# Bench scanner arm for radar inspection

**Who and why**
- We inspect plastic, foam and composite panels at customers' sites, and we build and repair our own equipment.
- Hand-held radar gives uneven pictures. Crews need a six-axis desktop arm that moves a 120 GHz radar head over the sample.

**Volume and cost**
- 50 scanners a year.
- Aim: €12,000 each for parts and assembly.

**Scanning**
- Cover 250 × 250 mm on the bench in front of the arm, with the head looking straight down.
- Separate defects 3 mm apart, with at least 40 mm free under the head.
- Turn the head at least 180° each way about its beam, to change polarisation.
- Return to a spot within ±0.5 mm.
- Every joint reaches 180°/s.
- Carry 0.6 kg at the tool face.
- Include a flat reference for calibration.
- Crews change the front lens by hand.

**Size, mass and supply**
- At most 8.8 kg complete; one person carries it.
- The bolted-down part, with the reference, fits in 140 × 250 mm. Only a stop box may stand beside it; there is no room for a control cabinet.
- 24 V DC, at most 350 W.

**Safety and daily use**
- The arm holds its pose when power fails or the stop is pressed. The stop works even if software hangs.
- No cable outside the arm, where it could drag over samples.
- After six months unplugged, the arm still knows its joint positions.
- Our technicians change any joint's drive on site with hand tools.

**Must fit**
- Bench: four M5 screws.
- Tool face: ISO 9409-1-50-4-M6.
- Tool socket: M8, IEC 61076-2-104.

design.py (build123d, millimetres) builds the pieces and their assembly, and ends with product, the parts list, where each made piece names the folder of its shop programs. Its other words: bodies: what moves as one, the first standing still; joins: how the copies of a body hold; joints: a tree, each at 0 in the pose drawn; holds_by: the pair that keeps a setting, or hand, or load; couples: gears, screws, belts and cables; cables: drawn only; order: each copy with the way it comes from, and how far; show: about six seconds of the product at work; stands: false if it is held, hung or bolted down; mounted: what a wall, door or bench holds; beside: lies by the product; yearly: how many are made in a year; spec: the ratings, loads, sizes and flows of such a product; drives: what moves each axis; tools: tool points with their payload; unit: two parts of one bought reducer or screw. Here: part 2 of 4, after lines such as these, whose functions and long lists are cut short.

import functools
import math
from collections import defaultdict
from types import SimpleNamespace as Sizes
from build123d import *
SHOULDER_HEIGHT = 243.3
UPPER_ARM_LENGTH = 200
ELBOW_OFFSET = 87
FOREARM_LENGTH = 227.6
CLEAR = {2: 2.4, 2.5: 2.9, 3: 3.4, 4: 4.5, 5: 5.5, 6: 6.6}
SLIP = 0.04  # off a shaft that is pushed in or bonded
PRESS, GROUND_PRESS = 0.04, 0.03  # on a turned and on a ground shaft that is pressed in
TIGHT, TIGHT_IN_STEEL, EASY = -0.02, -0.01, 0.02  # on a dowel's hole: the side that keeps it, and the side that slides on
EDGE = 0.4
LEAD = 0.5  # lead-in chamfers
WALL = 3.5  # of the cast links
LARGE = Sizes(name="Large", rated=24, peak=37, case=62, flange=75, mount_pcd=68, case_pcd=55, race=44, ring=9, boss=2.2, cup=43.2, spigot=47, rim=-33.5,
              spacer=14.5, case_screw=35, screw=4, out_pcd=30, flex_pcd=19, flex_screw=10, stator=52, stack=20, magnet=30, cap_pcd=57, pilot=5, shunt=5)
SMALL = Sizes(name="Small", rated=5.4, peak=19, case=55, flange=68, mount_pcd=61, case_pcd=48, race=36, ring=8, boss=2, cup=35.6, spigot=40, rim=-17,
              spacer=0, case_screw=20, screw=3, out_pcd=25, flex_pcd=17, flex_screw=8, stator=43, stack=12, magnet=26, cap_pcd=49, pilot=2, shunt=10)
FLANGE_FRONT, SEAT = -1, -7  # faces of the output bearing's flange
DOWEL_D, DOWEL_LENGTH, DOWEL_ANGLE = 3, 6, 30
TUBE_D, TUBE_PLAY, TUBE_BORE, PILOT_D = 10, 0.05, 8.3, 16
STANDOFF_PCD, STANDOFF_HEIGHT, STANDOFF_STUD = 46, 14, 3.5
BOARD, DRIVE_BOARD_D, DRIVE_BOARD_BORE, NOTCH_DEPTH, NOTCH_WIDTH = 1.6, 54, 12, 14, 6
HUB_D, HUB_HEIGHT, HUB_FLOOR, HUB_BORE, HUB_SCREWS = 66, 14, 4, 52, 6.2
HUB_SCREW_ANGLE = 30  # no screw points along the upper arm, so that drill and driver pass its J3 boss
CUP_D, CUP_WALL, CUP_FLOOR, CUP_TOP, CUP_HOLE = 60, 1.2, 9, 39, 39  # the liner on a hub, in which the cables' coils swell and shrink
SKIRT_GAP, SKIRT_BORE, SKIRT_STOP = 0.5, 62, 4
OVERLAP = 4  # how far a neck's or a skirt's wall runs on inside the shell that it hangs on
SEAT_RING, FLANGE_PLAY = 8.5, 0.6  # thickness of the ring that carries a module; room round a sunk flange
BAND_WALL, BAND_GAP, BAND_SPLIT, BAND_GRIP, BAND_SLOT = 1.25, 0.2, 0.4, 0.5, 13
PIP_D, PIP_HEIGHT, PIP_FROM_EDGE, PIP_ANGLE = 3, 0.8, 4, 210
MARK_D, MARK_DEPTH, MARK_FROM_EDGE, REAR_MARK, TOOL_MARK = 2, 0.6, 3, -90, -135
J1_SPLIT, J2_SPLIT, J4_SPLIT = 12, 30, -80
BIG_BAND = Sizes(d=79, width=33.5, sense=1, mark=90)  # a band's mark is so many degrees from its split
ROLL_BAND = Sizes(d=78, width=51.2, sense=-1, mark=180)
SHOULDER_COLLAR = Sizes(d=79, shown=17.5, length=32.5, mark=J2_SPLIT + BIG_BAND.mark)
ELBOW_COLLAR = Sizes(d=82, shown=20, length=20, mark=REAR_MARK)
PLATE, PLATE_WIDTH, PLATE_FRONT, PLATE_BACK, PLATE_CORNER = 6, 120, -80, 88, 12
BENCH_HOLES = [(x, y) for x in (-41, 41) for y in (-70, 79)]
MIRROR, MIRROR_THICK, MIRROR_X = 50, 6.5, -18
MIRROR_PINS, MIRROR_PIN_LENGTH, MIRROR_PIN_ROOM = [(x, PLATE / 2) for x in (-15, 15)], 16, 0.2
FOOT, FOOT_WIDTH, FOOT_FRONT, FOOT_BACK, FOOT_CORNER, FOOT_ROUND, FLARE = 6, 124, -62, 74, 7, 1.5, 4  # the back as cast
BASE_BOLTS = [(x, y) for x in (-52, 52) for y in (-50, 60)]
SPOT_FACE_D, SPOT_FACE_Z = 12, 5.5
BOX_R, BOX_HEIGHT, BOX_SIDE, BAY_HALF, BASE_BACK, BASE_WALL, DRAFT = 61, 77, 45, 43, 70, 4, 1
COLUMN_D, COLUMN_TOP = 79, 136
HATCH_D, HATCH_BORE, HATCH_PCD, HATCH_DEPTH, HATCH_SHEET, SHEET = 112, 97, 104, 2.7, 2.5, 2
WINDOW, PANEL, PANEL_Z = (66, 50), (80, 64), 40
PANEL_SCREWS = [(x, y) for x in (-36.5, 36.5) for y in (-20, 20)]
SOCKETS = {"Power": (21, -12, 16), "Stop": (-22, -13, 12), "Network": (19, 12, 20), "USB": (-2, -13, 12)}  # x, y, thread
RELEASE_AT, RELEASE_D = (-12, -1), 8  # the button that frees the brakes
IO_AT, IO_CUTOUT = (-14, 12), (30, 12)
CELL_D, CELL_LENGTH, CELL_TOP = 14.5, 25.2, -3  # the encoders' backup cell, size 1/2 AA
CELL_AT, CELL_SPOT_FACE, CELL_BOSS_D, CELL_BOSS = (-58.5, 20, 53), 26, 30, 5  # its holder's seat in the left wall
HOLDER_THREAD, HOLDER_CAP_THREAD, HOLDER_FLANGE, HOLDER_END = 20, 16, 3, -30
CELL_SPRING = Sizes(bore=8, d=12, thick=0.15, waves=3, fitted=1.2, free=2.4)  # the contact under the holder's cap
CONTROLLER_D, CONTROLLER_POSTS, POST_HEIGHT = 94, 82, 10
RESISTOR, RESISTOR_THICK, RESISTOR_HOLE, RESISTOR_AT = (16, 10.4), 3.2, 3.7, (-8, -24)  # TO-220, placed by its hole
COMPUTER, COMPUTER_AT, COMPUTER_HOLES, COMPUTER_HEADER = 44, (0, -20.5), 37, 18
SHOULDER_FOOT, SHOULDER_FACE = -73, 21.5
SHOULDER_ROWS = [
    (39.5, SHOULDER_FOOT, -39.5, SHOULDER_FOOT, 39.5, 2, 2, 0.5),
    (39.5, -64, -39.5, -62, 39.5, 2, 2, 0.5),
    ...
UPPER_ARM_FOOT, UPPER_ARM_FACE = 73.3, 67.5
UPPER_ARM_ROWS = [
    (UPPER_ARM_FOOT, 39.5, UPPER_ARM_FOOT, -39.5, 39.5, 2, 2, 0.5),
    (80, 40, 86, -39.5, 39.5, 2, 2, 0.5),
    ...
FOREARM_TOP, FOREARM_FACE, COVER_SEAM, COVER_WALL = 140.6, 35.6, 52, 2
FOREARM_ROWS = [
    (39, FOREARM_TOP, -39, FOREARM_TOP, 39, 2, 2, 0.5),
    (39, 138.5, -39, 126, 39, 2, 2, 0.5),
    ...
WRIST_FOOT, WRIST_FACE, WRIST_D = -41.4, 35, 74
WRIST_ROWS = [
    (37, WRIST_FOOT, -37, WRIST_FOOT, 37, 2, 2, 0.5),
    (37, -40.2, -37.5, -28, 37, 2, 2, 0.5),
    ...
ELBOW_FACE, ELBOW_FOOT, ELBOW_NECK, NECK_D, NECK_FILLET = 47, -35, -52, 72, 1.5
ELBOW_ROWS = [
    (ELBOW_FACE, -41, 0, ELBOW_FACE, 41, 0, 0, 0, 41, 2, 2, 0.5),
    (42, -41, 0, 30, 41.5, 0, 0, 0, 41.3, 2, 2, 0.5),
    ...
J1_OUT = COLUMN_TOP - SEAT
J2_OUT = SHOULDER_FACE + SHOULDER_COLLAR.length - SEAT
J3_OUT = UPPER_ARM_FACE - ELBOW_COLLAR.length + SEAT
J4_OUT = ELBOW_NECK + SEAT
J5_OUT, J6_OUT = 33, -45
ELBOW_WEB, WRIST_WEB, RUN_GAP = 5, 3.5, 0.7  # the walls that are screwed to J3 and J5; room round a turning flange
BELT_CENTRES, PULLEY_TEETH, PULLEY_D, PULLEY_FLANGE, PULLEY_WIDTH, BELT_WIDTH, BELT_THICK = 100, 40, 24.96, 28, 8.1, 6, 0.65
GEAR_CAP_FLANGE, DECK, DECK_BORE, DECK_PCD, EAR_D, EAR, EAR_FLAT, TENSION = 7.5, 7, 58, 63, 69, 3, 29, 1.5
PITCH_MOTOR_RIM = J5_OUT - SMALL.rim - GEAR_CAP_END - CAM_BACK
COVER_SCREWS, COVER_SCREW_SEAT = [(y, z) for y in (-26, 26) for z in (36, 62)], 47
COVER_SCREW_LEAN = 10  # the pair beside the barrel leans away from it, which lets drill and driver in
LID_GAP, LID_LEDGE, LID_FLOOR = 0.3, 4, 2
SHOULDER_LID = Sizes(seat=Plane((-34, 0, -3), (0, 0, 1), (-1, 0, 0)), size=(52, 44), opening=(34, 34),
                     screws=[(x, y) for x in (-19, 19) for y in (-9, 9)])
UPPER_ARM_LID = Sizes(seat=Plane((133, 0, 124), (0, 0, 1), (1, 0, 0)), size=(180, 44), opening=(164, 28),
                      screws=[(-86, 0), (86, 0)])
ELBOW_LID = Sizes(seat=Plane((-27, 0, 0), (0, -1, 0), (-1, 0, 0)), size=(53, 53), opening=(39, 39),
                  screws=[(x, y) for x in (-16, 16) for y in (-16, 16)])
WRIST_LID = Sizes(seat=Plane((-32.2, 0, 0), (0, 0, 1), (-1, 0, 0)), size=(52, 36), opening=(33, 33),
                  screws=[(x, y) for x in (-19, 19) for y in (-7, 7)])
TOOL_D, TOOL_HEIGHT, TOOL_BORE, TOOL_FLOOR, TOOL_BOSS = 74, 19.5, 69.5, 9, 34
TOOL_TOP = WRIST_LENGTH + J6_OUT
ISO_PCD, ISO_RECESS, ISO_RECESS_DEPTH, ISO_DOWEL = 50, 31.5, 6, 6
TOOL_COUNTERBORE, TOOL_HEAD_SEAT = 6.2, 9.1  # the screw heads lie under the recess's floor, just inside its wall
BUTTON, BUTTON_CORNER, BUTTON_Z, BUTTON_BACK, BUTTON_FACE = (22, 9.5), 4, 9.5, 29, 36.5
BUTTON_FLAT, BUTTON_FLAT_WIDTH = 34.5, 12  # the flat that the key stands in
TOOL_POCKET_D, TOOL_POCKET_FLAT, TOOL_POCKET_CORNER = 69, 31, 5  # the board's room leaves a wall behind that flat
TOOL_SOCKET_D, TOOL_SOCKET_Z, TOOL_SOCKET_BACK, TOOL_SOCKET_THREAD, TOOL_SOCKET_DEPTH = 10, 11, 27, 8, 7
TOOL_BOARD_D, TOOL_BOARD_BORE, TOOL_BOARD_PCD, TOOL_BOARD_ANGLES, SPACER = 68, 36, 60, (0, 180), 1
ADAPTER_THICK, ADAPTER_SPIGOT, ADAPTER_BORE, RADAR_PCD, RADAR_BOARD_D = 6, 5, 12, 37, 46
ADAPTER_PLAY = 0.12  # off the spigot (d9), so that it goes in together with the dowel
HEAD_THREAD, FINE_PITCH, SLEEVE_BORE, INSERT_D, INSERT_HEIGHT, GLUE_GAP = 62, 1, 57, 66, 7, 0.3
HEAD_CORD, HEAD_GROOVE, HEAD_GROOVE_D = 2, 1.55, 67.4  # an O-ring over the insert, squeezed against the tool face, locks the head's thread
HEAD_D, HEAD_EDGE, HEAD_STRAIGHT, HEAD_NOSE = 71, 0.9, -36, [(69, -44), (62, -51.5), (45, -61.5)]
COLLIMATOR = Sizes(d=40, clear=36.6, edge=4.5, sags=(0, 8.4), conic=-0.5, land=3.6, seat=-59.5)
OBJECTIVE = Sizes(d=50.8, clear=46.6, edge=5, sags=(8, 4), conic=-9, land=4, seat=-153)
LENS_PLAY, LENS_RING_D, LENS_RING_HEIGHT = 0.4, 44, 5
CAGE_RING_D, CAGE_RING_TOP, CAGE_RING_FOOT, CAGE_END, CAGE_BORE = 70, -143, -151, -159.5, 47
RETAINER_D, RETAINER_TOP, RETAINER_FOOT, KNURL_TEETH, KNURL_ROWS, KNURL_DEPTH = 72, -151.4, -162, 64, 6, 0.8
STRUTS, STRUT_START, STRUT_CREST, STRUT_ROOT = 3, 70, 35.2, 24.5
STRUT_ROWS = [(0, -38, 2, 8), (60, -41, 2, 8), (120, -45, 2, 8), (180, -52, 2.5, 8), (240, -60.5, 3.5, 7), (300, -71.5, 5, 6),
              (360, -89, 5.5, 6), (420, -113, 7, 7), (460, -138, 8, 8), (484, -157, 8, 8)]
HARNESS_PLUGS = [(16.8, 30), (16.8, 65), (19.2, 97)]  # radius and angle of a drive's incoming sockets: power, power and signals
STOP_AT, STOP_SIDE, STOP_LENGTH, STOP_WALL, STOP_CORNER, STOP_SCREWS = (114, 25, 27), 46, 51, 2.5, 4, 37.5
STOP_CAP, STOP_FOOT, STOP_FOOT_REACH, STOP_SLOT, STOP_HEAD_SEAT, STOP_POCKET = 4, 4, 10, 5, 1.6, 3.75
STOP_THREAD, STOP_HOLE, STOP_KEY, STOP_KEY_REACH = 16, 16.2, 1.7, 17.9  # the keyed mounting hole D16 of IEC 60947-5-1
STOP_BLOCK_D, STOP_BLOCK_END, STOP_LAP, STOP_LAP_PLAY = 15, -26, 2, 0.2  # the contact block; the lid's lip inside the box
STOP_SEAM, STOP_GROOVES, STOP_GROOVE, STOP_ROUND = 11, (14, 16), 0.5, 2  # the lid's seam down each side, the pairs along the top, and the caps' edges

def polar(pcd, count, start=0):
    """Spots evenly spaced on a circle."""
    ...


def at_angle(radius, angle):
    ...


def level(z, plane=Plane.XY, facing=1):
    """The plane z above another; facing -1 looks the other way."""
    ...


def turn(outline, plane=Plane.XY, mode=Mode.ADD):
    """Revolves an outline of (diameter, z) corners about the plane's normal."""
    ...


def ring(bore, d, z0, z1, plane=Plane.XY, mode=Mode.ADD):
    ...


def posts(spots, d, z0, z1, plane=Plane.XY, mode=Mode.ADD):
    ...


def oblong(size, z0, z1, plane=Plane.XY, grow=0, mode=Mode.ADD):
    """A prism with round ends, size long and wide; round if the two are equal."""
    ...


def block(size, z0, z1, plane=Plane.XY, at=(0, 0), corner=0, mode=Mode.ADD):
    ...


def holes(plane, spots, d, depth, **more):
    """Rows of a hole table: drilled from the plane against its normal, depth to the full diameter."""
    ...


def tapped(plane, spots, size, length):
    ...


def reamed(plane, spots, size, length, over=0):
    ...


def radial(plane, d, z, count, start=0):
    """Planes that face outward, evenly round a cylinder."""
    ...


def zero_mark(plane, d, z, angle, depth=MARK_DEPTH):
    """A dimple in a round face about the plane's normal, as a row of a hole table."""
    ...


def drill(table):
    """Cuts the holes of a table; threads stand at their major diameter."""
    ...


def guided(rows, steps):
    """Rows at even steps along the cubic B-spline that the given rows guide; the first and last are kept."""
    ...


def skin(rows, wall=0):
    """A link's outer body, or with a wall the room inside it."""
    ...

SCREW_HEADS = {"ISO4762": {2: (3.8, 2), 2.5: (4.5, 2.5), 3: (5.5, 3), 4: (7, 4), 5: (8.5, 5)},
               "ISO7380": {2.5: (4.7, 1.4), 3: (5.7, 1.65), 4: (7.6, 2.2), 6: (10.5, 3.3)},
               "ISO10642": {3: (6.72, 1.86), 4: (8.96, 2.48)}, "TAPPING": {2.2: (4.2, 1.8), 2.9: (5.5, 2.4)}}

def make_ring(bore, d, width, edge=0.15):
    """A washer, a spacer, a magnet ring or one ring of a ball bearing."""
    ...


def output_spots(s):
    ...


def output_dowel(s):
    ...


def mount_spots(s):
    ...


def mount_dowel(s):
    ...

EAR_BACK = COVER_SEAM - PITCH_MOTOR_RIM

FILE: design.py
HUB_OUTLINE = [(PILOT_D, 0, 0.3), (HUB_D - SLIP, 0, EDGE), (HUB_D - SLIP, HUB_HEIGHT, 0.8), (HUB_BORE, HUB_HEIGHT, EDGE), (HUB_BORE, HUB_FLOOR), (PILOT_D, HUB_FLOOR, LEAD)]


def output_holes(s, plane, thick):
    """Screw and dowel holes through a wall that lies on an output face."""
    back = level(0, plane, -1)
    flip = lambda spots: [(x, -y) for x, y in spots]
    return holes(back, flip(output_spots(s)), CLEAR[s.screw], thick + 0.5) + reamed(back, flip(output_dowel(s)), DOWEL_D, min(thick + 0.5, 5.5), EASY)


def hub_screws(output, d):
    """Where the six radial screws pass a round face about an output."""
    return radial(output, d, HUB_SCREWS, 6, HUB_SCREW_ANGLE)


def hub_holes(s):
    rim = [hole for plane in hub_screws(Plane.XY, HUB_D) for hole in tapped(plane, [(0, 0)], 4, (HUB_D - HUB_BORE) / 2 + 1.6)]
    return output_holes(s, Plane.XY, HUB_FLOOR) + rim


def make_output_hub(s):
    with BuildPart() as hub:
        turn(HUB_OUTLINE)
        drill(hub_holes(s))
    return hub.part


def make_cable_cup():
    """Bonded in a hub. Its smooth wall keeps the coils off the casting and the hub's edge, and its floor leaves the hub's screws open."""
    spigot, bore, floor = HUB_BORE - GLUE_GAP, CUP_D - 2 * CUP_WALL, CUP_FLOOR + CUP_WALL
    with BuildPart() as cup:
        turn([(CUP_HOLE, CUP_FLOOR), (spigot, CUP_FLOOR, LEAD), (spigot, HUB_HEIGHT), (CUP_D, HUB_HEIGHT), (CUP_D, CUP_TOP, EDGE), (bore, CUP_TOP, EDGE),
              (bore, HUB_HEIGHT + CUP_WALL, 1), (spigot - 2 * CUP_WALL, HUB_HEIGHT + CUP_WALL, 1), (spigot - 2 * CUP_WALL, floor, 1), (CUP_HOLE, floor, LEAD)])
    return cup.part


def collar_outline(c):
    """z = 0 on the link's face; a neck, if any, lies under the band."""
    neck = [(c.d, c.shown, 0.2), (LARGE.flange, c.shown), (LARGE.flange, c.length, EDGE)] if c.length > c.shown else [(c.d, c.length, EDGE)]
    return [(LARGE.case, 0, LEAD), (c.d, 0, 0.2), *neck, (LARGE.case, c.length, LEAD)]


def collar_holes(c):
    """Screw holes that are deeper than a drill's flutes are drilled from both ends."""
    top, under = level(c.length), level(0, facing=-1)
    ends = (top, under) if c.length > 7 * CLEAR[3] else (top,)
    return ([hole for end in ends for hole in holes(end, mount_spots(LARGE), CLEAR[3], c.length / len(ends) + 0.5)]
            + reamed(top, mount_dowel(LARGE), DOWEL_D, DOWEL_LENGTH / 2, TIGHT) + reamed(under, mount_dowel(LARGE), DOWEL_D, DOWEL_LENGTH / 2 + 0.5, EASY)
            + zero_mark(Plane.XY, c.d, c.shown - MARK_FROM_EDGE, c.mark))


def make_collar(c):
    with BuildPart() as collar:
        turn(collar_outline(c))
        drill(collar_holes(c))
    return collar.part


def pip_plane(b, plane=Plane.XY):
    """On the skirt's round face, across from the band's split and clear of the hub's screws."""
    return radial(plane, b.d - 2 * BAND_WALL, b.width - PIP_FROM_EDGE if b.sense > 0 else PIP_FROM_EDGE, 1, PIP_ANGLE)[0]


def make_band(b):
    """A split ring that springs round a skirt and hides its screws. Its pip sits in a hole of the skirt; two slots take a prying blade."""
    bore = b.d - 2 * BAND_WALL - BAND_GRIP
    with BuildPart() as band:
        turn([(bore, 0), (b.d, 0, 0.3), (b.d, b.width, 0.3), (bore, b.width)])
        root, tip = -BAND_GRIP / 2, -BAND_GRIP / 2 - PIP_HEIGHT
        turn([(0, 0), (PIP_D, 0), (PIP_D, root), (PIP_D - 2 * PIP_HEIGHT, tip), (0, tip)], pip_plane(b))
        block((b.d, BAND_SPLIT), 0, b.width, at=(b.d / 2, 0), mode=Mode.SUBTRACT)
        with BuildSketch(Plane.YZ.offset(b.d / 2 - 5)):
            with Locations((-BAND_SLOT, 6), (-BAND_SLOT, b.width - 6)):
                Rectangle(2, 5)
        extrude(amount=5, mode=Mode.SUBTRACT)
        drill(zero_mark(Plane.XY, b.d, MARK_FROM_EDGE if b.sense > 0 else b.width - MARK_FROM_EDGE, b.mark, depth=0))
    return band.part


def drive_board_outline():
    """A ring, with a notch for the leads of motor, brake and encoder."""
    with BuildSketch() as outline:
        Circle(DRIVE_BOARD_D / 2)
        Circle(DRIVE_BOARD_BORE / 2, mode=Mode.SUBTRACT)
        with Locations((-DRIVE_BOARD_D / 2, 0)):
            RectangleRounded(2 * NOTCH_DEPTH, NOTCH_WIDTH, 1.5, mode=Mode.SUBTRACT)
        with Locations(*polar(STANDOFF_PCD, 3)):
            Circle(2.7 / 2, mode=Mode.SUBTRACT)
    return outline.sketch


def harness_plugs(side):
    """The mouths of a drive's incoming (1) or outgoing (-1) sockets, which face the cable guide."""
    return [(*at_angle(radius, side * angle), side * angle + 180) for radius, angle in HARNESS_PLUGS]


def make_board(outline):
    with BuildPart() as board:
        extrude(outline, BOARD)
    return board.part


# ================================================================ links
# Each module's output face, seen from the link that holds it and from the link that it turns.
J1_IN_BASE = Plane((0, 0, J1_OUT), (1, 0, 0), (0, 0, 1))
J1_IN_SHOULDER = level(-SHOULDER_HEIGHT, J1_IN_BASE)
J2_IN_SHOULDER = J2_IN_UPPER_ARM = Plane((J2_OUT, 0, 0), (0, 0, -1), (1, 0, 0))
J3_IN_UPPER_ARM = Plane((J3_OUT, 0, UPPER_ARM_LENGTH), (0, 0, -1), (-1, 0, 0))
J3_IN_ELBOW = Plane((J3_OUT, 0, 0), (0, 0, -1), (-1, 0, 0))
J4_IN_ELBOW = Plane((0, -ELBOW_OFFSET, J4_OUT), (0, 1, 0), (0, 0, -1))
J4_IN_FOREARM = Plane((0, 0, FOREARM_LENGTH + J4_OUT), (0, 1, 0), (0, 0, -1))
J5_IN_FOREARM = J5_IN_WRIST = Plane((J5_OUT, 0, 0), (0, 0, -1), (-1, 0, 0))
J6_IN_WRIST = Plane((0, 0, J6_OUT), (1, 0, 0), (0, 0, -1))
J6_IN_FLANGE = Plane((0, 0, TOOL_TOP), (1, 0, 0), (0, 0, -1))
PITCH_MOTOR = Plane((PITCH_MOTOR_RIM, 0, BELT_CENTRES), (0, 0, 1), (1, 0, 0))
SEAM = Plane((COVER_SEAM, 0, 0), (0, 1, 0), (1, 0, 0))

# The faces that modules are screwed to.
BASE_SEAT = level(SEAT, J1_IN_BASE)
SHOULDER_SEAT = level(SEAT - SHOULDER_COLLAR.length, J2_IN_SHOULDER)
UPPER_ARM_SEAT = level(SEAT - ELBOW_COLLAR.length, J3_IN_UPPER_ARM)
ELBOW_SEAT = level(SEAT, J4_IN_ELBOW)
FOREARM_SEAT = level(SEAT, J5_IN_FOREARM)
WRIST_SEAT = level(SEAT, J6_IN_WRIST)

# Skirts reach from the hub that they are screwed to up to the link's skin.
SHOULDER_SKIRT = Sizes(plane=J1_IN_SHOULDER, band=BIG_BAND, split=J1_SPLIT, d=BIG_BAND.d - 2 * BAND_WALL, length=SHOULDER_FOOT + SHOULDER_HEIGHT - J1_OUT)
UPPER_ARM_SKIRT = Sizes(plane=J2_IN_UPPER_ARM, band=BIG_BAND, split=J2_SPLIT, d=BIG_BAND.d - 2 * BAND_WALL, length=UPPER_ARM_FOOT - J2_OUT)
FOREARM_SKIRT = Sizes(plane=J4_IN_FOREARM, band=ROLL_BAND, split=J4_SPLIT, d=ROLL_BAND.d - 2 * BAND_WALL, length=FOREARM_LENGTH + J4_OUT - FOREARM_TOP)
SKIRT_SINK = 0.4  # countersunk heads lie this far under the skirt's round face

# The links' zero marks; their mates are on the bands, the collars and the tool flange.
BASE_MARK = zero_mark(BASE_SEAT, COLUMN_D, -MARK_FROM_EDGE, J1_SPLIT + BIG_BAND.mark)
ELBOW_MARKS = (zero_mark(J3_IN_ELBOW, ELBOW_COLLAR.d, J3_OUT - ELBOW_FACE + MARK_FROM_EDGE, REAR_MARK)
               + zero_mark(ELBOW_SEAT, ROLL_BAND.d, ELBOW_NECK - ELBOW_FOOT - MARK_FROM_EDGE, -J4_SPLIT - ROLL_BAND.mark))
FOREARM_MARK = zero_mark(J5_IN_FOREARM, WRIST_D, J5_OUT - FOREARM_FACE - MARK_FROM_EDGE, REAR_MARK)
WRIST_MARKS = (zero_mark(J5_IN_WRIST, WRIST_D, J5_OUT - WRIST_FACE + MARK_FROM_EDGE, REAR_MARK)
               + zero_mark(J6_IN_WRIST, WRIST_D, J6_OUT - WRIST_FOOT - MARK_FROM_EDGE, TOOL_MARK))


def seat_holes(s, seat):
    return tapped(seat, mount_spots(s), 3, SEAT_RING + 1.2) + reamed(seat, mount_dowel(s), DOWEL_D, DOWEL_LENGTH / 2, TIGHT)


def cut_seat(s, seat):
    """The bore, screw circle and dowel hole for a module."""
    turn([(0, 0), (s.case + 2 * LEAD, 0), (s.case, -LEAD), (s.case, -SEAT_RING - 0.5), (0, -SEAT_RING - 0.5)], seat, Mode.SUBTRACT)
    drill(seat_holes(s, seat))


def band_plane(skirt):
    """Where a skirt's band lies; x points to its split."""
    b = skirt.band
    return Plane(level(skirt.length - BAND_GAP - b.width * (b.sense > 0), skirt.plane, b.sense).location * Rot(0, 0, skirt.split))


def skirt_holes(skirt):
    sink = SCREW_HEADS["ISO10642"][4][0] + 2 * SKIRT_SINK
    screws = [hole for plane in hub_screws(skirt.plane, skirt.d) for hole in holes(plane, [(0, 0)], CLEAR[4], (skirt.d - HUB_D) / 2 + 1, countersink=sink)]
    return screws + holes(pip_plane(skirt.band, band_plane(skirt)), [(0, 0)], PIP_D + 0.2, PIP_HEIGHT + 0.4)


def add_skirt(skirt):
    turn([(0, SKIRT_GAP), (skirt.d, SKIRT_GAP, LEAD), (skirt.d, skirt.length), (0, skirt.length)], skirt.plane)


def leave_overlap(root, bore, shell):
    """Carries a neck's bore on past its root, whose normal points into the shell, and tapers it out to the shell's wall."""
    taper = (shell - bore) / 2 - WALL - 0.25
    turn([(bore, -1), (shell, -1), (shell, OVERLAP + taper), (bore + 2 * taper, OVERLAP + taper), (bore, OVERLAP)], root, Mode.SUBTRACT)


def skirt_room(skirt):
    """The cored way through a skirt; the narrow part is the hub's stop."""
    stop, wide = HUB_HEIGHT + SKIRT_STOP, skirt.d - 2 * WALL - 1
    opened = [(SKIRT_BORE, stop)]
    if skirt.length > stop + 3:
        opened += [(wide, stop + 3), (wide, skirt.length)]
        leave_overlap(level(skirt.length, skirt.plane), wide, skirt.band.d)
    turn([(0, 0), (SKIRT_BORE, 0), *opened, (0, opened[-1][1])], skirt.plane)


def cut_skirt(skirt):
    turn([(0, SKIRT_GAP), (HUB_D + 2 * LEAD, SKIRT_GAP), (HUB_D, SKIRT_GAP + LEAD), (HUB_D, HUB_HEIGHT), (0, HUB_HEIGHT)], skirt.plane, Mode.SUBTRACT)
    drill(skirt_holes(skirt))


def lid_holes(lid):
    return tapped(lid.seat, lid.screws, 2, LID_LEDGE + 1)


def leave_ledge(lid):
    oblong(lid.size, -LID_LEDGE, 20, lid.seat, grow=3, mode=Mode.SUBTRACT)


def cut_lid_seat(lid):
    oblong(lid.size, 0, 20, lid.seat, mode=Mode.SUBTRACT)
    oblong(lid.opening, -LID_LEDGE - 0.5, 1, lid.seat, mode=Mode.SUBTRACT)
    drill(lid_holes(lid))


def make_lid(rows, lid):
    """A piece of the link's skin, hollow over the opening."""
    with BuildPart() as hollow:
        add(skin(rows, COVER_WALL))
        oblong(lid.opening, -1, 20, lid.seat, grow=-1, mode=Mode.INTERSECT)
    with BuildPart() as part:
        add(skin(rows))
        oblong(lid.size, 0, 20, lid.seat, grow=-LID_GAP, mode=Mode.INTERSECT)
        add(hollow.part, mode=Mode.SUBTRACT)
        posts(lid.screws, CLEAR[2], 0, LID_FLOOR, lid.seat, Mode.SUBTRACT)
        posts(lid.screws, 4.2, LID_FLOOR, 20, lid.seat, Mode.SUBTRACT)
    return part.part


def base_outline(z, grow=0):
    """The controller box: round in front, with a narrower bay between the rear bolts."""
    with BuildSketch(level(z)) as outline:
        Circle(BOX_R + grow)
        split(bisect_by=Plane.XZ, keep=Keep.TOP)
        Rectangle(2 * (BOX_R + grow), BOX_SIDE + grow, align=(Align.CENTER, Align.MIN))
        Rectangle(2 * (BAY_HALF + grow), BASE_BACK + 3 + 2 * grow, align=(Align.CENTER, Align.MIN))
        fillet([v for v in outline.vertices() if v.Y > 1], 5 + grow / 4)
    return outline.sketch


BASE_REAR = Plane((0, BASE_BACK, PANEL_Z), (-1, 0, 0), (0, 1, 0))
CELL_SEAT = Plane(CELL_AT, (0, -1, 0), (-1, 0, 0))


@functools.cache
def base_body():
    """The base's outside as cast, with stock on the rear face."""
    lean = math.tan(math.radians(DRAFT))
    with BuildPart() as body:
        block((2 * FOOT_WIDTH, 2 * FOOT_WIDTH), 0, FOOT)
        extrude(base_outline(FOOT), BOX_HEIGHT - FOOT, taper=DRAFT)
        turn([(0, BOX_HEIGHT), (COLUMN_D + 2 * lean * (COLUMN_TOP - BOX_HEIGHT), BOX_HEIGHT), (COLUMN_D, COLUMN_TOP), (0, COLUMN_TOP)])
        at_height = lambda z: body.edges().filter_by(lambda e: abs(e.bounding_box().min.Z - z) + abs(e.bounding_box().max.Z - z) < 0.01)
        on_column = lambda e: e.geom_type == GeomType.CIRCLE and abs(e.radius - COLUMN_D / 2) < 3
        fillet(at_height(FOOT).filter_by(lambda e: e.length < 2 * FOOT_WIDTH - 1), FLARE)
        fillet(at_height(BOX_HEIGHT).filter_by(lambda e: not on_column(e)), 1.5)
        fillet(at_height(BOX_HEIGHT).filter_by(on_column), 6)
        with BuildPart(mode=Mode.INTERSECT):
            with BuildSketch():
                with Locations((0, (FOOT_FRONT + FOOT_BACK) / 2)):
                    RectangleRounded(FOOT_WIDTH, FOOT_BACK - FOOT_FRONT, FOOT_CORNER)
            extrude(amount=FOOT + FLARE, taper=DRAFT)
            extrude(base_outline(FOOT + FLARE, 0.5), COLUMN_TOP)
        flanks = body.faces().filter_by(lambda f: f.bounding_box().min.Z < 0.01)
        fillet(flanks.edges().filter_by(lambda e: e.bounding_box().min.Z > FOOT - 0.01), FOOT_ROUND)
    return body.part


@functools.cache
def base_room():
    seat, roof = COLUMN_TOP - SEAT_RING, BOX_HEIGHT - BASE_WALL
    with BuildPart() as room:
        extrude(base_outline(FOOT + 2, -BASE_WALL), roof - FOOT - 2, taper=DRAFT)
        fillet(room.edges().group_by(Axis.Z)[-1] + room.edges().group_by(Axis.Z)[0], 3)
        turn([(0, roof), (COLUMN_D, roof), (COLUMN_D - 2 * BASE_WALL + 2, roof + 4), (COLUMN_D - 2 * BASE_WALL, seat, 2), (0, seat)])
        ring(0, HATCH_BORE, 0, FOOT + 3)
        turn([(0, 0), (CELL_BOSS_D + 2 * CELL_BOSS, 0), (CELL_BOSS_D, -CELL_BOSS), (0, -CELL_BOSS)], CELL_SEAT, Mode.SUBTRACT)
    return room.part


def base_holes():
    under = level(HATCH_DEPTH, facing=-1)
    return Sizes(bolts=holes(level(FOOT), BASE_BOLTS, CLEAR[5], FOOT + 0.5), hatch=tapped(under, polar(HATCH_PCD, 4, 45), 3, 7),
                 panel=tapped(BASE_REAR, PANEL_SCREWS, 3, 8.5), mark=BASE_MARK,
                 cell=holes(CELL_SEAT, [(0, 0)], HOLDER_THREAD - FINE_PITCH, CELL_BOSS + 4, tap=HOLDER_THREAD, pitch=FINE_PITCH, tap_depth=CELL_BOSS + 2.5))


def make_base():
    with BuildPart() as base:
        add(base_body())
        block((2 * FOOT_WIDTH, 2 * COLUMN_TOP), 0, 10, BASE_REAR, mode=Mode.SUBTRACT)
        add(base_room(), mode=Mode.SUBTRACT)
        ring(0, HATCH_D, 0, HATCH_DEPTH, mode=Mode.SUBTRACT)
        block(WINDOW, -10, 0, BASE_REAR, corner=6, mode=Mode.SUBTRACT)
        posts(BASE_BOLTS, SPOT_FACE_D, SPOT_FACE_Z, FOOT + FLARE, mode=Mode.SUBTRACT)
        ring(0, CELL_SPOT_FACE, 0, BASE_WALL, CELL_SEAT, Mode.SUBTRACT)
        cut_seat(LARGE, BASE_SEAT)
        drill([hole for table in vars(base_holes()).values() for hole in table])
    return base.part


@functools.cache
def shoulder_room():
    with BuildPart() as room:
        add(skin(SHOULDER_ROWS, WALL))
        ring(0, LARGE.flange + 3, -SEAT_RING, 1, SHOULDER_SEAT, Mode.SUBTRACT)
        leave_ledge(SHOULDER_LID)
        skirt_room(SHOULDER_SKIRT)
    return room.part


def make_shoulder():
    with BuildPart() as shoulder:
        add(skin(SHOULDER_ROWS))
        add_skirt(SHOULDER_SKIRT)
        add(shoulder_room(), mode=Mode.SUBTRACT)
        cut_skirt(SHOULDER_SKIRT)
        cut_seat(LARGE, SHOULDER_SEAT)
        cut_lid_seat(SHOULDER_LID)
    return shoulder.part


@functools.cache
def upper_arm_room():
    with BuildPart() as room:
        add(skin(UPPER_ARM_ROWS, WALL))
        ring(0, ELBOW_COLLAR.d + 3, -SEAT_RING, 1, UPPER_ARM_SEAT, Mode.SUBTRACT)
        ring(0, BIG_BAND.d + 3, 0, HUB_HEIGHT + SKIRT_STOP, UPPER_ARM_SKIRT.plane, Mode.SUBTRACT)
        leave_ledge(UPPER_ARM_LID)
        skirt_room(UPPER_ARM_SKIRT)
    return room.part


def make_upper_arm():
    with BuildPart() as arm:
        add(skin(UPPER_ARM_ROWS))
        add_skirt(UPPER_ARM_SKIRT)
        add(upper_arm_room(), mode=Mode.SUBTRACT)
        cut_skirt(UPPER_ARM_SKIRT)
        cut_seat(LARGE, UPPER_ARM_SEAT)
        cut_lid_seat(UPPER_ARM_LID)
    return arm.part


WEB_STOCK = 1.2  # a web is cast this much thicker, and faced where the screw heads bear


def cut_web(s, plane, thick, face_d):
    """The recess, pilot, spot face and holes where a link lies on an output."""
    ring(0, s.flange + 2 * RUN_GAP, -10, 0, plane, Mode.SUBTRACT)
    ring(0, face_d, thick, thick + WEB_STOCK + 0.5, plane, Mode.SUBTRACT)
    turn([(0, 0), (PILOT_D + 2 * LEAD, 0), (PILOT_D, LEAD), (PILOT_D, thick), (0, thick)], plane, Mode.SUBTRACT)
    drill(output_holes(s, plane, thick))


ELBOW_NECK_LENGTH = ELBOW_FOOT - ELBOW_NECK


@functools.cache
def elbow_room():
    with BuildPart() as room:
        add(skin(ELBOW_ROWS, WALL))
        ring(0, ELBOW_COLLAR.d + 6, -10, ELBOW_WEB + WEB_STOCK, J3_IN_ELBOW, Mode.SUBTRACT)
        leave_ledge(ELBOW_LID)
        leave_overlap(level(-ELBOW_NECK_LENGTH, ELBOW_SEAT, -1), NECK_D - 2 * WALL, ROLL_BAND.d)
        turn([(0, -SEAT_RING), (NECK_D - 2 * WALL, -SEAT_RING, 1), (NECK_D - 2 * WALL, -ELBOW_NECK_LENGTH), (0, -ELBOW_NECK_LENGTH)], ELBOW_SEAT)
    return room.part


def make_elbow():
    with BuildPart() as elbow:
        add(skin(ELBOW_ROWS))
        ring(0, NECK_D, -ELBOW_NECK_LENGTH, 0, ELBOW_SEAT)
        fillet(elbow.edges().filter_by(GeomType.CIRCLE).sort_by(Axis.Z)[-1], NECK_FILLET)
        add(elbow_room(), mode=Mode.SUBTRACT)
        cut_web(LARGE, J3_IN_ELBOW, ELBOW_WEB, ELBOW_LID.opening[1] - 1)
        cut_seat(SMALL, ELBOW_SEAT)
        cut_lid_seat(ELBOW_LID)
        drill(ELBOW_MARKS)
    return elbow.part


DECK_FACE = level(EAR_BACK, PITCH_MOTOR)
CABLE_SLOT = 14

@functools.cache
def forearm_room():
    """The barrel for the J5 motor and the tray that leads from it to the reducer."""
    with BuildPart() as deck:
        ring(0, 2 * DECK_PCD - 40, -DECK, 3, DECK_FACE)
        block((DECK_PCD, CABLE_SLOT), -DECK, 3, DECK_FACE, at=(-DECK_PCD / 2, 0), mode=Mode.SUBTRACT)
    with BuildPart() as room:
        add(skin(FOREARM_ROWS, WALL))
        split(bisect_by=level(2, SEAM), keep=Keep.BOTTOM)
        add(deck.part, mode=Mode.SUBTRACT)
        ring(0, SMALL.flange + 9, -SEAT_RING, 8, FOREARM_SEAT, Mode.SUBTRACT)
        posts(COVER_SCREWS, 10, -16, 3, SEAM, Mode.SUBTRACT)
        ring(0, DECK_BORE, -DECK - 0.5, 2, DECK_FACE)
        skirt_room(FOREARM_SKIRT)
    return room.part


def cover_screw_seats():
    """The faces that the heads of the cover's screws bear on; they look toward the wrist's side."""
    lean = lambda z: COVER_SCREW_LEAN if z > BELT_CENTRES / 2 else 0
    return [Plane((COVER_SCREW_SEAT, y, z), (0, 1, 0), Vector(-1, 0, 0).rotate(Axis.Y, -lean(z))) for y, z in COVER_SCREWS]


def forearm_holes():
    cover = [hole for seat in cover_screw_seats() for hole in holes(level(9, seat), [(0, 0)], 5, 8.8) + holes(seat, [(0, 0)], CLEAR[2], 6)]
    return Sizes(motor=tapped(DECK_FACE, polar(DECK_PCD, 4, 45), 2.5, DECK + 1), cover=cover)


def make_forearm():
    with BuildPart() as forearm:
        add(skin(FOREARM_ROWS))
        split(bisect_by=SEAM, keep=Keep.BOTTOM)
        add_skirt(FOREARM_SKIRT)
        add(forearm_room(), mode=Mode.SUBTRACT)
        cut_skirt(FOREARM_SKIRT)
        ring(0, SMALL.flange + FLANGE_PLAY, 0, 8, FOREARM_SEAT, Mode.SUBTRACT)
        cut_seat(SMALL, FOREARM_SEAT)
        drill([hole for table in vars(forearm_holes()).values() for hole in table] + FOREARM_MARK)
    return forearm.part


def make_forearm_cover():
    """The dome over the belt drive, screwed on from the wrist's side."""
    with BuildPart() as room:
        add(skin(FOREARM_ROWS, COVER_WALL))
        for seat in cover_screw_seats():
            ring(0, 6, -35, -3, seat, Mode.SUBTRACT)
    with BuildPart() as cover:
        add(skin(FOREARM_ROWS))
        split(bisect_by=SEAM, keep=Keep.TOP)
        add(room.part, mode=Mode.SUBTRACT)
        for seat in cover_screw_seats():
            ring(0, 1.75, -14, 0, seat, Mode.SUBTRACT)
    return cover.part


@functools.cache
def wrist_room():
    with BuildPart() as room:
        add(skin(WRIST_ROWS, WALL))
        ring(0, 90, -SEAT_RING, 8, WRIST_SEAT, Mode.SUBTRACT)
        ring(0, 90, -8, WRIST_WEB + WEB_STOCK, J5_IN_WRIST, Mode.SUBTRACT)
        leave_ledge(WRIST_LID)
    return room.part


def make_wrist():
    with BuildPart() as wrist:
        add(skin(WRIST_ROWS))
        add(wrist_room(), mode=Mode.SUBTRACT)
        cut_web(SMALL, J5_IN_WRIST, WRIST_WEB, WRIST_LID.opening[1] - 1)
        ring(0, SMALL.flange + FLANGE_PLAY, 0, 8, WRIST_SEAT, Mode.SUBTRACT)
        cut_seat(SMALL, WRIST_SEAT)
        cut_lid_seat(WRIST_LID)
        drill(WRIST_MARKS)
    return wrist.part


# ================================================================ bench plate and what is in the base
PLATE_EDGE = Plane((MIRROR_X, PLATE_FRONT, 0), (1, 0, 0), (0, -1, 0))


def plate_holes():
    return (tapped(level(PLATE), BASE_BOLTS, 5, PLATE + 1.8) + holes(level(PLATE), BENCH_HOLES, CLEAR[5], PLATE + 0.5)
            + reamed(PLATE_EDGE, MIRROR_PINS, DOWEL_D, MIRROR_PIN_LENGTH / 2, TIGHT))


def mirror_holes():
    """It is pressed on the first dowel and lies flat on the bench; the second dowel has room, and only keeps it from swinging."""
    edge, depth = Plane((0, MIRROR / 2, 0), (-1, 0, 0), (0, 1, 0)), MIRROR_PIN_LENGTH / 2 + 0.5
    first, second = ([(-x, z)] for x, z in MIRROR_PINS)
    return reamed(edge, first, DOWEL_D, depth, TIGHT) + holes(edge, second, DOWEL_D + MIRROR_PIN_ROOM, depth)


def plate_outline():
    with BuildSketch() as outline:
        with Locations((0, (PLATE_FRONT + PLATE_BACK) / 2)):
            RectangleRounded(PLATE_WIDTH, PLATE_BACK - PLATE_FRONT, PLATE_CORNER)
    return outline.sketch


def make_bench_plate():
    with BuildPart() as plate:
        extrude(plate_outline(), PLATE)
        drill(plate_holes())
    return plate.part


def make_mirror():
    """The flat reflector that the radar is calibrated on."""
    with BuildPart() as mirror_plate:
        block((MIRROR, MIRROR), 0, MIRROR_THICK)
        chamfer(mirror_plate.edges().group_by(Axis.Z)[-1], LEAD)
        drill(mirror_holes())
    return mirror_plate.part


CONTROLLER_SPOTS = polar(CONTROLLER_POSTS, 4, 45)


def hatch_outline():
    with BuildSketch() as outline:
        Circle(HATCH_D / 2 - 0.3)
    return outline.sketch


def hatch_holes():
    return (holes(level(0, facing=-1), [*polar(HATCH_PCD, 4, 45), (RESISTOR_AT[0], -RESISTOR_AT[1])], CLEAR[3], HATCH_SHEET + 0.5,
                  countersink=SCREW_HEADS["ISO10642"][3][0])
            + holes(level(HATCH_SHEET), CONTROLLER_SPOTS, 4.2, HATCH_SHEET + 0.5))


def make_bottom_cover():
    """Carries the controller and cools the braking resistor"""
    with BuildPart() as cover:
        extrude(hatch_outline(), HATCH_SHEET)
        drill(hatch_holes())
    return cover.part


def make_braking_resistor():
    """Its leads point along x"""
    with BuildPart() as resistor:
        block(RESISTOR, 0, RESISTOR_THICK, at=(RESISTOR[0] / 2 - RESISTOR_HOLE, 0), corner=0.5)
        posts([(0, 0)], 3.2, 0, RESISTOR_THICK, mode=Mode.SUBTRACT)
        for y in (-2.54, 2.54):
            block((6, 0.8), 1.6, 2.1, at=(RESISTOR[0] - RESISTOR_HOLE + 3, y))
    return resistor.part


IO_SCREWS = [(IO_AT[0] + side * (IO_CUTOUT[0] / 2 - 5), IO_AT[1] + IO_CUTOUT[1] / 2 + 3.5) for side in (-1, 1)]


def panel_outline():
    with BuildSketch() as outline:
        RectangleRounded(*PANEL, 3)
        with Locations(*PANEL_SCREWS):
            Circle(CLEAR[3] / 2, mode=Mode.SUBTRACT)
        for x, y, thread in SOCKETS.values():
            with Locations((x, y)):
                Circle(thread / 2 + 0.15, mode=Mode.SUBTRACT)
        with Locations(RELEASE_AT):
            Circle(RELEASE_D / 2 + 0.1, mode=Mode.SUBTRACT)
        with Locations(IO_AT):
            RectangleRounded(IO_CUTOUT[0] + 0.3, IO_CUTOUT[1] + 0.3, 0.5, mode=Mode.SUBTRACT)
        with Locations(*IO_SCREWS):
            Circle(CLEAR[2] / 2, mode=Mode.SUBTRACT)
    return outline.sketch


def make_rear_panel():
    """Holds the sockets"""
    with BuildPart() as panel:
        extrude(panel_outline(), SHEET)
    return panel.part


def make_panel_socket(thread, mouth):
    """A round socket with its collar on z = 0 and its thread behind the panel"""
    with BuildPart() as socket:
        turn([(0, -13), (thread - 2, -13), (thread - 2, -9), (thread, -9, LEAD), (thread, 0), (thread + 3, 0), (thread + 3, 2, LEAD), (thread, 2), (thread, 6, LEAD), (0, 6)])
        block(mouth, -5, 6, corner=0.49 * mouth[0] if mouth[0] == mouth[1] else 0.5, mode=Mode.SUBTRACT)
        block((0.3 * mouth[0], 2), -5, 6, at=(0, mouth[1] / 2), mode=Mode.SUBTRACT)
    return socket.part


def make_release_button():
    """A push button with its collar on z = 0 and its thread behind the panel, drawn without its stroke"""
    with BuildPart() as button:
        turn([(0, -14), (RELEASE_D - 2, -14), (RELEASE_D - 2, -9), (RELEASE_D, -9, LEAD), (RELEASE_D, 0), (RELEASE_D + 2, 0), (RELEASE_D + 2, 1.5, LEAD),
              (5, 1.5), (5, 3, 0.3), (0, 3)])
        for x in (-1.5, 1.5):
            block((0.5, 1.5), -18, -14, at=(x, 0))
    return button.part


def make_io_terminal():
    """Feed-through terminal, two rows of six"""
    with BuildPart() as terminal:
        block(IO_CUTOUT, -12, 0, corner=0.5)
        block((IO_CUTOUT[0] + 2, IO_CUTOUT[1] + 8), 0, 4, at=(0, 2.5), corner=1)
        with BuildSketch(level(-4)):
            with GridLocations(4.6, 5, 6, 2):
                Rectangle(3.4, 3.4)
        extrude(amount=8, mode=Mode.SUBTRACT)
        posts([(x - IO_AT[0], y - IO_AT[1]) for x, y in IO_SCREWS], 2, 0, 4, mode=Mode.SUBTRACT)
    return terminal.part


def make_cell_holder():
    """It screws into the wall, with its flange on z = 0; the cell is changed from outside. Drawn without its contact strips"""
    floor = CELL_TOP - CELL_LENGTH
    with BuildPart() as holder:
        turn([(0, HOLDER_END), (HOLDER_THREAD - 2, HOLDER_END, LEAD), (HOLDER_THREAD - 2, -CELL_BOSS - 2), (HOLDER_THREAD, -CELL_BOSS - 2, LEAD), (HOLDER_THREAD, 0),
              (CELL_SPOT_FACE - 1, 0), (CELL_SPOT_FACE - 1, HOLDER_FLANGE, LEAD), (HOLDER_CAP_THREAD, HOLDER_FLANGE), (HOLDER_CAP_THREAD, CELL_TOP - 1),
              (CELL_D + 0.4, CELL_TOP - 1), (CELL_D + 0.4, floor), (0, floor)])
        for x in (-CELL_SPOT_FACE / 2, CELL_SPOT_FACE / 2):
            block((4, 3), 1, HOLDER_FLANGE, at=(x, 0), mode=Mode.SUBTRACT)  # for a pin spanner
    return holder.part


def make_cell_cap():
    """With a slot for a coin"""
    end, top = CELL_TOP + CELL_SPRING.fitted, HOLDER_FLANGE + 2.5
    with BuildPart() as cap:
        turn([(0, end), (HOLDER_CAP_THREAD, end, LEAD), (HOLDER_CAP_THREAD, HOLDER_FLANGE),
              (HOLDER_THREAD, HOLDER_FLANGE), (HOLDER_THREAD, top, LEAD), (0, top)])
        block((14, 2.2), top - 2, top, mode=Mode.SUBTRACT)
    return cap.part


def make_backup_cell():
    """Its plus pole is on z = 0"""
    with BuildPart() as cell:
        turn([(0, 0), (4.4, 0), (4.4, 1), (CELL_D, 1, 0.3), (CELL_D, CELL_LENGTH, 0.3), (0, CELL_LENGTH)])
    return cell.part


COMPUTER_SPOTS = [(COMPUTER_AT[0] + x, COMPUTER_AT[1] + y) for x, y in polar(COMPUTER_HOLES * math.sqrt(2), 4, 45)]


def controller_outline():
    with BuildSketch() as outline:
        Circle(CONTROLLER_D / 2)
        for spots, d in ((CONTROLLER_SPOTS, 3.2), (COMPUTER_SPOTS, 2.7)):
            with Locations(*spots):
                Circle(d / 2, mode=Mode.SUBTRACT)
    return outline.sketch


def make_computer():
    """A single-board computer with its heat sink and network header"""
    with BuildPart() as computer:
        block((COMPUTER, COMPUTER), 0, BOARD, corner=3)
        posts(polar(COMPUTER_HOLES * math.sqrt(2), 4, 45), 2.7, 0, BOARD, mode=Mode.SUBTRACT)
        block((26, 24), BOARD, 5, at=(0, -3))
        with BuildSketch(level(5)):
            with Locations((0, -3)), GridLocations(4, 0, 7, 1):
                Rectangle(1.2, 24)
        extrude(amount=16)
        block((26, 6), BOARD, 7, at=(0, COMPUTER_HEADER))
    return computer.part


# ================================================================ tool flange
BUTTON_PLANE = Plane((0, -BUTTON_BACK, BUTTON_Z), (1, 0, 0), (0, -1, 0))
TOOL_SOCKET_PLANE = Plane((0, TOOL_SOCKET_BACK, TOOL_SOCKET_Z), (1, 0, 0), (0, 1, 0))
TOOL_BOARD_SPOTS = [at_angle(TOOL_BOARD_PCD / 2, angle) for angle in TOOL_BOARD_ANGLES]
TOOL_SLOT, TOOL_SLOT_ANGLE, TOOL_SLOT_FLOOR, TOOL_GRIP_AT = 6, 30, 9.5, (10, 16)
TOOL_SLOT_AXIS = Plane((0, 0, TOOL_SLOT_FLOOR + TOOL_SLOT / 2), (0, 0, 1), (*at_angle(1, TOOL_SLOT_ANGLE), 0))
TOOL_OUTLINE = [(ISO_RECESS, 0, LEAD), (TOOL_D, 0, 0.8), (TOOL_D, TOOL_HEIGHT, LEAD), (TOOL_BORE, TOOL_HEIGHT, 0.3), (TOOL_BORE, TOOL_TOP),
                (PILOT_D, TOOL_TOP, LEAD), (PILOT_D, ISO_RECESS_DEPTH, LEAD), (ISO_RECESS, ISO_RECESS_DEPTH)]


def tool_flange_holes():
    face = level(0, facing=-1)
    return Sizes(tool=tapped(face, polar(ISO_PCD, 4, 45), 6, TOOL_FLOOR + 2) + reamed(face, [(ISO_PCD / 2, 0)], ISO_DOWEL, TOOL_FLOOR),
                 joint=output_holes(SMALL, J6_IN_FLANGE, TOOL_TOP - ISO_RECESS_DEPTH),
                 board=tapped(level(TOOL_FLOOR), TOOL_BOARD_SPOTS, 2.5, 5), mark=zero_mark(J6_IN_FLANGE, TOOL_D, TOOL_TOP - TOOL_HEIGHT + MARK_FROM_EDGE, TOOL_MARK),
                 socket=reamed(level(TOOL_D / 2 - TOOL_SOCKET_BACK, TOOL_SOCKET_PLANE), [(0, 0)], TOOL_SOCKET_D, TOOL_D / 2 - TOOL_SOCKET_BACK))


def make_tool_flange():
    with BuildPart() as flange:
        turn(TOOL_OUTLINE)
        with BuildSketch(level(TOOL_FLOOR)) as room:
            Circle(TOOL_POCKET_D / 2)
            split(bisect_by=Plane.XZ.offset(TOOL_POCKET_FLAT), keep=Keep.BOTTOM)
            fillet(room.vertices().group_by(Axis.Y)[0], TOOL_POCKET_CORNER)
            Circle(TOOL_BOSS / 2, mode=Mode.SUBTRACT)
        extrude(amount=TOOL_TOP - TOOL_FLOOR, mode=Mode.SUBTRACT)
        posts(output_spots(SMALL), TOOL_COUNTERBORE, ISO_RECESS_DEPTH, TOOL_HEAD_SEAT, mode=Mode.SUBTRACT)
        block((TOOL_BOSS / 2 + 2, TOOL_SLOT), TOOL_SLOT_FLOOR, TOOL_TOP, Plane.XY.rotated((0, 0, TOOL_SLOT_ANGLE)), at=(TOOL_BOSS / 4 + 1, 0), mode=Mode.SUBTRACT)
        block((TOOL_D, BUTTON_FLAT_WIDTH), BUTTON_FLAT - BUTTON_BACK, 10, BUTTON_PLANE, mode=Mode.SUBTRACT)
        block(BUTTON, 0, 10, BUTTON_PLANE, corner=BUTTON_CORNER, mode=Mode.SUBTRACT)
        drill([hole for table in vars(tool_flange_holes()).values() for hole in table])
    return flange.part


def make_guide_button():
    """A sealed oblong key with a rounded rim. Drawn as one piece, without its stroke"""
    with BuildPart() as button:
        block([v - 0.1 for v in BUTTON], 0, BUTTON_FACE - BUTTON_BACK, BUTTON_PLANE, corner=BUTTON_CORNER - 0.05)
        fillet(button.edges().group_by(Axis.Y)[0], 1)
    return button.part


def make_tool_socket():
    """Flush socket for an M8 x 1 plug (IEC 61076-2-104): a threaded sleeve round the contacts of the tool's supply, inputs and outputs"""
    face = TOOL_D / 2 - TOOL_SOCKET_BACK
    floor = face - TOOL_SOCKET_DEPTH
    with BuildPart() as socket:
        turn([(0, 0), (TOOL_SOCKET_D + PRESS, 0, LEAD), (TOOL_SOCKET_D + PRESS, face, 0.3), (TOOL_SOCKET_THREAD, face, 0.3), (TOOL_SOCKET_THREAD, floor),
              (5.3, floor), (5.3, face - 1, 0.3), (0, face - 1)])
        posts(polar(3.2, 6), 0.8, floor + 1, face, mode=Mode.SUBTRACT)
    return socket.part


def tool_board_outline():
    """A ring, open at the tool socket and flat behind the button"""
    with BuildSketch() as outline:
        Circle(TOOL_BOARD_D / 2)
        Circle(TOOL_BOARD_BORE / 2, mode=Mode.SUBTRACT)
        Rectangle(TOOL_SOCKET_D + 2, TOOL_D, align=(Align.CENTER, Align.MIN), mode=Mode.SUBTRACT)
        split(bisect_by=Plane.XZ.offset(BUTTON_BACK - 1), keep=Keep.BOTTOM)
        with Locations(*TOOL_BOARD_SPOTS):
            Circle(2.7 / 2, mode=Mode.SUBTRACT)
    return outline.sketch


# ================================================================ radar head
ADAPTER_OUTLINE = [(ADAPTER_BORE, ADAPTER_SPIGOT, LEAD), (ISO_RECESS - ADAPTER_PLAY, ADAPTER_SPIGOT, LEAD), (ISO_RECESS - ADAPTER_PLAY, 0),
                   (HEAD_THREAD, 0, 0.7), (HEAD_THREAD, -ADAPTER_THICK, 0.7), (ADAPTER_BORE, -ADAPTER_THICK, LEAD)]


def adapter_holes():
    under = level(-ADAPTER_THICK, facing=-1)
    return (holes(under, polar(ISO_PCD, 4, 45), CLEAR[6], ADAPTER_THICK + 0.5) + reamed(under, [(ISO_PCD / 2, 0)], ISO_DOWEL, ADAPTER_THICK + 0.5, TIGHT)
            + tapped(under, polar(RADAR_PCD, 3), 2.5, ADAPTER_THICK + 1))


def make_head_adapter():
    """Mates with ISO 9409-1-50-4-M6; the head screws onto its rim"""
    with BuildPart() as adapter:
        turn(ADAPTER_OUTLINE)
        drill(adapter_holes())
    return adapter.part


def radar_outline():
    with BuildSketch() as outline:
        Circle(RADAR_BOARD_D / 2)
        with Locations(*polar(RADAR_PCD, 3)):
            Circle(2.7 / 2, mode=Mode.SUBTRACT)
    return outline.sketch


def make_strut():
    """A triangular rib, crest outward, wound down from the housing to the lens ring."""
    sections = []
    for wound, z, above, below in guided(STRUT_ROWS, 5):
        corners = [(STRUT_CREST, z + 0.4), (STRUT_ROOT, z + above), (STRUT_ROOT, z - below), (STRUT_CREST, z - 0.4)]
        sections.append(Wire.make_polygon([(*at_angle(r, STRUT_START - wound), height) for r, height in corners]))
    with BuildPart() as strut:
        add(Solid.make_loft(sections))
        split(bisect_by=level(CAGE_RING_TOP), keep=Keep.TOP)
    return strut.part


LENS_RING_FOOT = COLLIMATOR.seat + COLLIMATOR.edge
INSERT_SEAT = -HEAD_GROOVE - INSERT_HEIGHT


def make_head_housing():
    """Radar housing, helical cage and lens ring in one print."""
    with BuildPart() as head:
        with BuildSketch(Plane.XZ):
            with BuildLine():
                nose = [(d / 2, z) for d, z in HEAD_NOSE]
                Polyline(nose[-1], (0, nose[-1][1]), (0, 0), (HEAD_D / 2 - HEAD_EDGE, 0), (HEAD_D / 2, -HEAD_EDGE), (HEAD_D / 2, HEAD_STRAIGHT))
                Spline((HEAD_D / 2, HEAD_STRAIGHT), *nose, tangents=((0, -1), (-1, -1)))
            make_face()
        revolve(axis=Axis.Z)
        with PolarLocations(0, STRUTS):
            add(make_strut())
        top = OBJECTIVE.seat + OBJECTIVE.edge
        turn([(CAGE_BORE, CAGE_RING_TOP, LEAD), (CAGE_RING_D + 0.8, CAGE_RING_TOP, 0.1), (CAGE_RING_D, CAGE_RING_FOOT),
              (SLEEVE_BORE - GLUE_GAP, CAGE_RING_FOOT), (SLEEVE_BORE - GLUE_GAP, CAGE_END, LEAD),
              (OBJECTIVE.d + LENS_PLAY, CAGE_END, LEAD), (OBJECTIVE.d + LENS_PLAY, top), (CAGE_BORE, top)])
        mouth = LENS_RING_FOOT + LENS_RING_HEIGHT + 2
        turn([(0, 0), (HEAD_GROOVE_D, 0), (HEAD_GROOVE_D, -HEAD_GROOVE), (INSERT_D + GLUE_GAP, -HEAD_GROOVE), (INSERT_D + GLUE_GAP, INSERT_SEAT),
              (HEAD_D - 6, INSERT_SEAT), (HEAD_D - 6, HEAD_STRAIGHT - 2), (HEAD_D - 9, -44),
              (LENS_RING_D + 6, mouth), (LENS_RING_D + GLUE_GAP, mouth), (LENS_RING_D + GLUE_GAP, LENS_RING_FOOT - 2), (COLLIMATOR.d + LENS_PLAY, LENS_RING_FOOT - 2),
              (COLLIMATOR.d + LENS_PLAY, COLLIMATOR.seat), (COLLIMATOR.clear + LENS_PLAY, COLLIMATOR.seat), (COLLIMATOR.clear + LENS_PLAY, -70), (0, -70)], mode=Mode.SUBTRACT)
    return head.part


def lens_radius(lens, sag, conic=0):
    """A face's radius at its vertex."""
    return ((lens.clear / 2) ** 2 + (1 + conic) * sag ** 2) / (2 * sag)


def asphere(lens, steps=6):
    """A lens's lower face, from the vertex outward: radius, height over the vertex, and slope."""
    vertex, rows = lens_radius(lens, lens.sags[1], lens.conic), []
    for k in range(steps + 1):
        r = lens.clear / 2 * k / steps
        root = math.sqrt(vertex ** 2 - (1 + lens.conic) * r ** 2)
        rows.append((r, r ** 2 / (vertex + root), r / root))
    return rows


def make_lens(lens):
    """PTFE, with a flat rim; z = 0 under the rim. The upper face is flat or spherical; the lower one is aspheric, on a short straight land."""
    (upper, lower), r, rows = lens.sags, lens.clear / 2, asphere(lens)
    tip = -lens.land - lower
    with BuildPart() as part:
        with BuildSketch(Plane.XZ):
            with BuildLine():
                Polyline((r, -lens.land), (r, 0), (lens.d / 2, 0), (lens.d / 2, lens.edge), (r, lens.edge))
                TangentArc((0, lens.edge + upper), (r, lens.edge), tangent=(1, 0)) if upper else Line((0, lens.edge), (r, lens.edge))
                Spline([(x, tip + height) for x, height, _ in rows], tangents=[Vector(1, slope).normalized() for _, _, slope in rows])
                Line((0, tip), (0, lens.edge + upper))
            make_face()
        revolve(axis=Axis.Z)
    return part.part


def make_collimator_ring():
    """Bonded in over the collimator's rim"""
    return make_ring(COLLIMATOR.clear - 2, LENS_RING_D, LENS_RING_HEIGHT, LEAD)


def insert_outline(bore=HEAD_THREAD):
    return [(HEAD_THREAD + 0.6, 0), (INSERT_D, 0, EDGE), (INSERT_D, INSERT_HEIGHT, EDGE), (HEAD_THREAD + 0.6, INSERT_HEIGHT),
            (bore, INSERT_HEIGHT - (HEAD_THREAD + 0.6 - bore) / 2), (bore, (HEAD_THREAD + 0.6 - bore) / 2)]


def make_thread_insert():
    """Bonded into the head housing and into the lens retainer"""
    with BuildPart() as insert:
        turn(insert_outline())
    return insert.part


SLEEVE_OUTLINE = [(SLEEVE_BORE, CAGE_RING_FOOT, 0.3), (HEAD_THREAD, CAGE_RING_FOOT, 0.7), (HEAD_THREAD, CAGE_END, 0.7), (SLEEVE_BORE, CAGE_END, 0.3)]


def make_thread_sleeve():
    """Bonded on the cage's neck, for the lens retainer"""
    with BuildPart() as sleeve:
        turn(SLEEVE_OUTLINE)
    return sleeve.part


def make_lens_retainer():
    """The knurled ring that holds the exchangeable lens. Its collar presses the lens up into the cage, so that the ring stands proud of the lens."""
    step, rows = (RETAINER_TOP - RETAINER_FOOT) / KNURL_ROWS, []
    for row in range(KNURL_ROWS + 1):
        corners = [at_angle(RETAINER_D / 2 - KNURL_DEPTH * ((k + row) % 2), k * 180 / KNURL_TEETH) for k in range(2 * KNURL_TEETH)]
        rows.append(Wire.make_polygon([(x, y, RETAINER_FOOT + row * step) for x, y in corners]))
    with BuildPart() as retainer:
        add(Solid.make_loft(rows, ruled=True))
        ring(0, INSERT_D + GLUE_GAP, RETAINER_TOP - INSERT_HEIGHT, RETAINER_TOP, mode=Mode.SUBTRACT)
        ring(0, HEAD_THREAD + 1, CAGE_END - 0.5, RETAINER_TOP, mode=Mode.SUBTRACT)
        turn([(0, CAGE_END - 0.5), (OBJECTIVE.d, CAGE_END - 0.5), (OBJECTIVE.d, OBJECTIVE.seat, 0.3), (0, OBJECTIVE.seat)])
        ring(0, CAGE_BORE, RETAINER_FOOT, RETAINER_TOP, mode=Mode.SUBTRACT)
    return retainer.part


# ================================================================ stop box: z runs along its tube, y is up
STOP_PORTS = polar(STOP_SCREWS * math.sqrt(2), 4, 45)
# The screw heads lie in pockets that are open to the side, the upper ones to the top as well.
STOP_POCKETS = [Sizes(at=(x + math.copysign(5, x), y + 5 * (y > 0)), size=(2 * STOP_POCKET + 10, 2 * STOP_POCKET + 10 * (y > 0))) for x, y in STOP_PORTS]
STOP_ROUND_END = -STOP_SCREWS / 2  # a cap's rounded edges run out in the lower pockets
STOP_TOP = Plane((0, STOP_SIDE / 2, 0), (1, 0, 0), (0, 1, 0))


def stop_section(lid):
    """One of the box's two extrusions, the trough or its lid, with two screw ports. The lid's lips lie in the trough's rebates."""
    seam, lip = STOP_SIDE / 2 - STOP_SEAM, STOP_SIDE - STOP_WALL + (-STOP_LAP_PLAY if lid else STOP_LAP_PLAY)
    with BuildSketch() as upper:
        with Locations((0, seam)):
            Rectangle(2 * STOP_SIDE, STOP_SIDE, align=(Align.CENTER, Align.MIN))
            Rectangle(lip, 2 * (STOP_LAP if lid else STOP_LAP + STOP_LAP_PLAY))
    with BuildSketch() as profile:
        RectangleRounded(STOP_SIDE, STOP_SIDE, STOP_CORNER)
        with BuildSketch(mode=Mode.SUBTRACT):
            Rectangle(STOP_SIDE - 2 * STOP_WALL, STOP_SIDE - 2 * STOP_WALL)
            with Locations(*STOP_PORTS):
                Circle(3.2, mode=Mode.SUBTRACT)
        with Locations(*STOP_PORTS):
            Circle(1.1, mode=Mode.SUBTRACT)
        for side in (-1, 1):
            with Locations((side * STOP_SIDE / 2, seam), *[(side * x, STOP_SIDE / 2) for x in STOP_GROOVES]):
                RegularPolygon(STOP_GROOVE, 4, mode=Mode.SUBTRACT)
        add(upper.sketch, mode=Mode.INTERSECT if lid else Mode.SUBTRACT)
    return profile.sketch


def make_stop_tube():
    with BuildPart() as tube:
        extrude(stop_section(lid=False), STOP_LENGTH / 2, both=True)
    return tube.part


STOP_KEY_END = STOP_KEY_REACH - STOP_HOLE / 2
